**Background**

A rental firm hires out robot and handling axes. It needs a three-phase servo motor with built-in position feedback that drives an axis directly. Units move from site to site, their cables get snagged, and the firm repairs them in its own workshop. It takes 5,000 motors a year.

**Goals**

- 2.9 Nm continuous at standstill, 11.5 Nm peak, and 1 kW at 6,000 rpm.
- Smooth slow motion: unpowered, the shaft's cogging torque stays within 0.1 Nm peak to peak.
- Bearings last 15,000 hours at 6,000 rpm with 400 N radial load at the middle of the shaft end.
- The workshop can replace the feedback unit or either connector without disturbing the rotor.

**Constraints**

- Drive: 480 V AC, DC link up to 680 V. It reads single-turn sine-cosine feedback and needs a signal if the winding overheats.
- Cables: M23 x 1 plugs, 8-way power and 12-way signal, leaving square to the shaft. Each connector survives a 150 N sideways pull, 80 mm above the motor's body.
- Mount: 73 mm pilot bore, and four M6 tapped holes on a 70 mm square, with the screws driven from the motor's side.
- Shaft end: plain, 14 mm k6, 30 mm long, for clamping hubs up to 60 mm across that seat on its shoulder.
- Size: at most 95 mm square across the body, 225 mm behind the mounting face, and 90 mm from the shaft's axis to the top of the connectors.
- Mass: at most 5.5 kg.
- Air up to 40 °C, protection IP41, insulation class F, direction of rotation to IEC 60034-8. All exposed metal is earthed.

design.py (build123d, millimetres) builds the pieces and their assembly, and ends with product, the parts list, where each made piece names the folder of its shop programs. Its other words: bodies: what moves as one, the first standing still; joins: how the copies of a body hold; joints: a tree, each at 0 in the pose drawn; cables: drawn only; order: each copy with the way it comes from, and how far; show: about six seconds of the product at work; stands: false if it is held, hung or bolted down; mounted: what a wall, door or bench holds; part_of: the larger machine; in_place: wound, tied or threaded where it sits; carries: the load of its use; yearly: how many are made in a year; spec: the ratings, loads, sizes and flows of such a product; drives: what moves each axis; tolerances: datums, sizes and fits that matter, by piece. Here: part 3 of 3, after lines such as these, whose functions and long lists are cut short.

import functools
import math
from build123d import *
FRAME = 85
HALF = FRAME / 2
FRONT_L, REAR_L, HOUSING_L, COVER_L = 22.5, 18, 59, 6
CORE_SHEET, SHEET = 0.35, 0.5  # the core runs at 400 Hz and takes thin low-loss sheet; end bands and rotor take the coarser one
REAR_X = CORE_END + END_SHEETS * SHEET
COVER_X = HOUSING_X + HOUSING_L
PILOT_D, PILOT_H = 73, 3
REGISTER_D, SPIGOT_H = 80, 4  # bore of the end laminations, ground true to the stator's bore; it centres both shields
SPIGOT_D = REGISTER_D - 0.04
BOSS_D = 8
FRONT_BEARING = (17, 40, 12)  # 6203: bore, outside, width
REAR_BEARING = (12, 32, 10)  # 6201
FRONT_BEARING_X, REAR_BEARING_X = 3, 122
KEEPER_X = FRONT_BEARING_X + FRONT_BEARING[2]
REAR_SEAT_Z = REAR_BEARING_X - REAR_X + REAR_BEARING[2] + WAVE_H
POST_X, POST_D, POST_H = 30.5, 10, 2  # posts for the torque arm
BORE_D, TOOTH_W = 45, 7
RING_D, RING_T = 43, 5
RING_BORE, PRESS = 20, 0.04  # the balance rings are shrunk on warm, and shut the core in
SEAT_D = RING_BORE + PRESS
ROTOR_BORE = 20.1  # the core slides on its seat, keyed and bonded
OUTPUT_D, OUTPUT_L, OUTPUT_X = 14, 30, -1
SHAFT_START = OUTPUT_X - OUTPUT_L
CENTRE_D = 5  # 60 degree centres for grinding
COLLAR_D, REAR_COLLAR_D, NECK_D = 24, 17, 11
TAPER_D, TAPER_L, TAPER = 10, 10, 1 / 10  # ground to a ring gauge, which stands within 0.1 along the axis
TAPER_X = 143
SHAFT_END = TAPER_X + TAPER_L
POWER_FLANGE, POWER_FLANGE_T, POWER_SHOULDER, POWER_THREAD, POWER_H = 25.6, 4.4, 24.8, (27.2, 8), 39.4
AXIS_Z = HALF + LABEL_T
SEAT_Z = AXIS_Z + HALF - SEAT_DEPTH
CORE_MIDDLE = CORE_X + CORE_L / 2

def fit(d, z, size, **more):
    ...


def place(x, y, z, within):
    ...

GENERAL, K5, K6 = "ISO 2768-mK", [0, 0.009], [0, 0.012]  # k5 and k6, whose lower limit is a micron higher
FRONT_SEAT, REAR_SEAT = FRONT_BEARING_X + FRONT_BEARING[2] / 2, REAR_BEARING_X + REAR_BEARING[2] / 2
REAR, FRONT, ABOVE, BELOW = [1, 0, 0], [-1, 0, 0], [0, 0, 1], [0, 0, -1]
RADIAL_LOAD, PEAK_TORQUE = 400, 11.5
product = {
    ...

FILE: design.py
    "tolerances": {
        "Shaft": {"general": GENERAL, "datums": [[FRONT_BEARING[0] / 2 + 0.5, 0, KEEPER_X], [FRONT_BEARING[0] / 2, 0, FRONT_SEAT]], "features": [
            fit(OUTPUT_D, OUTPUT_X - OUTPUT_L / 2, K6, position=0.02), fit(FRONT_BEARING[0], FRONT_SEAT, K5),
            fit(SEAT_D, CORE_MIDDLE, K6, position=0.02), fit(REAR_BEARING[0], REAR_SEAT, K5, position=0.02),
            fit(TAPER_D - TAPER * TAPER_L / 2, TAPER_X + TAPER_L / 2, [-0.005, 0.005], position=0.02),  # the encoder's cone, at its gauge plane
            place(REAR_COLLAR_D / 2 - 1.5, 0, REAR_BEARING_X, 0.1), place(CENTRE_D / 2 + 0.8, 0, SHAFT_END, 0.1)]},
        "Front shield": {"datums": [[HALF - 1, 0, FRONT_L], [SPIGOT_D / 2, 0, FRONT_L + SPIGOT_H / 2]], "features": [
            fit(SPIGOT_D, FRONT_L + SPIGOT_H / 2, "js6"), fit(PILOT_D, -PILOT_H / 2, "h7", position=0.08), fit(FRONT_BEARING[1], FRONT_SEAT, "H6", position=0.03),
            place(FRONT_BEARING[1] / 2 - 1, 0, FRONT_BEARING_X, 0.05)]},
        "Rear shield": {"datums": [[HALF - 1, 0, 0], [SPIGOT_D / 2, 0, -SPIGOT_H / 2]], "features": [
            fit(SPIGOT_D, -SPIGOT_H / 2, "js6"), fit(REAR_BEARING[1], REAR_SEAT - REAR_X, "H6", position=0.03),
            place(REAR_BEARING[1] / 2 - 1, 0, REAR_SEAT_Z, 0.05), place(POST_X, BOSS_D / 2 - 1, REAR_L + POST_H, 0.1)]},
        "End lamination": {"features": [fit(REGISTER_D, SHEET / 2, "H7", position=0.03)]},
        "Stator lamination": {"features": [fit(BORE_D, CORE_SHEET / 2, [0, 0.11])]},
        "Rotor lamination": {"features": [fit(ROTOR_BORE, SHEET / 2, [-0.04, 0.02])]},
        "Balance ring": {"general": GENERAL, "features": [fit(RING_BORE, RING_T / 2, "H7")]},
    },
    "show": [{"move": {"shaft": 90}, "seconds": 0.8}, {"move": {"shaft": 180}, "seconds": 0.8}, {"move": {"shaft": 1440}, "seconds": 2.5, "steady": True}, {"move": {"shaft": 0}, "seconds": 2}],
    "carries": [{"on": ["Shaft-1"], "newtons": RADIAL_LOAD}],
    "stands": False,
    "mounted": ["Front shield-1"],
    "part_of": "servo axis of a robot or machine",
    "spec": {"size": [COVER_X + COVER_L - SHAFT_START, FRAME, SEAT_Z + POWER_H], "grams": 4800, "volts": 480, "watts": 1000, "ip": 41, "rpm": 6000,
             "mates": [["Front shield-1", "PCD 99"]],
             "loads": [{"on": "Shaft-1", "newtons": RADIAL_LOAD, "way": BELOW, "at": [OUTPUT_X - OUTPUT_L / 2, 0, AXIS_Z]}, {"joint": "shaft", "newton_metres": PEAK_TORQUE}]},
}
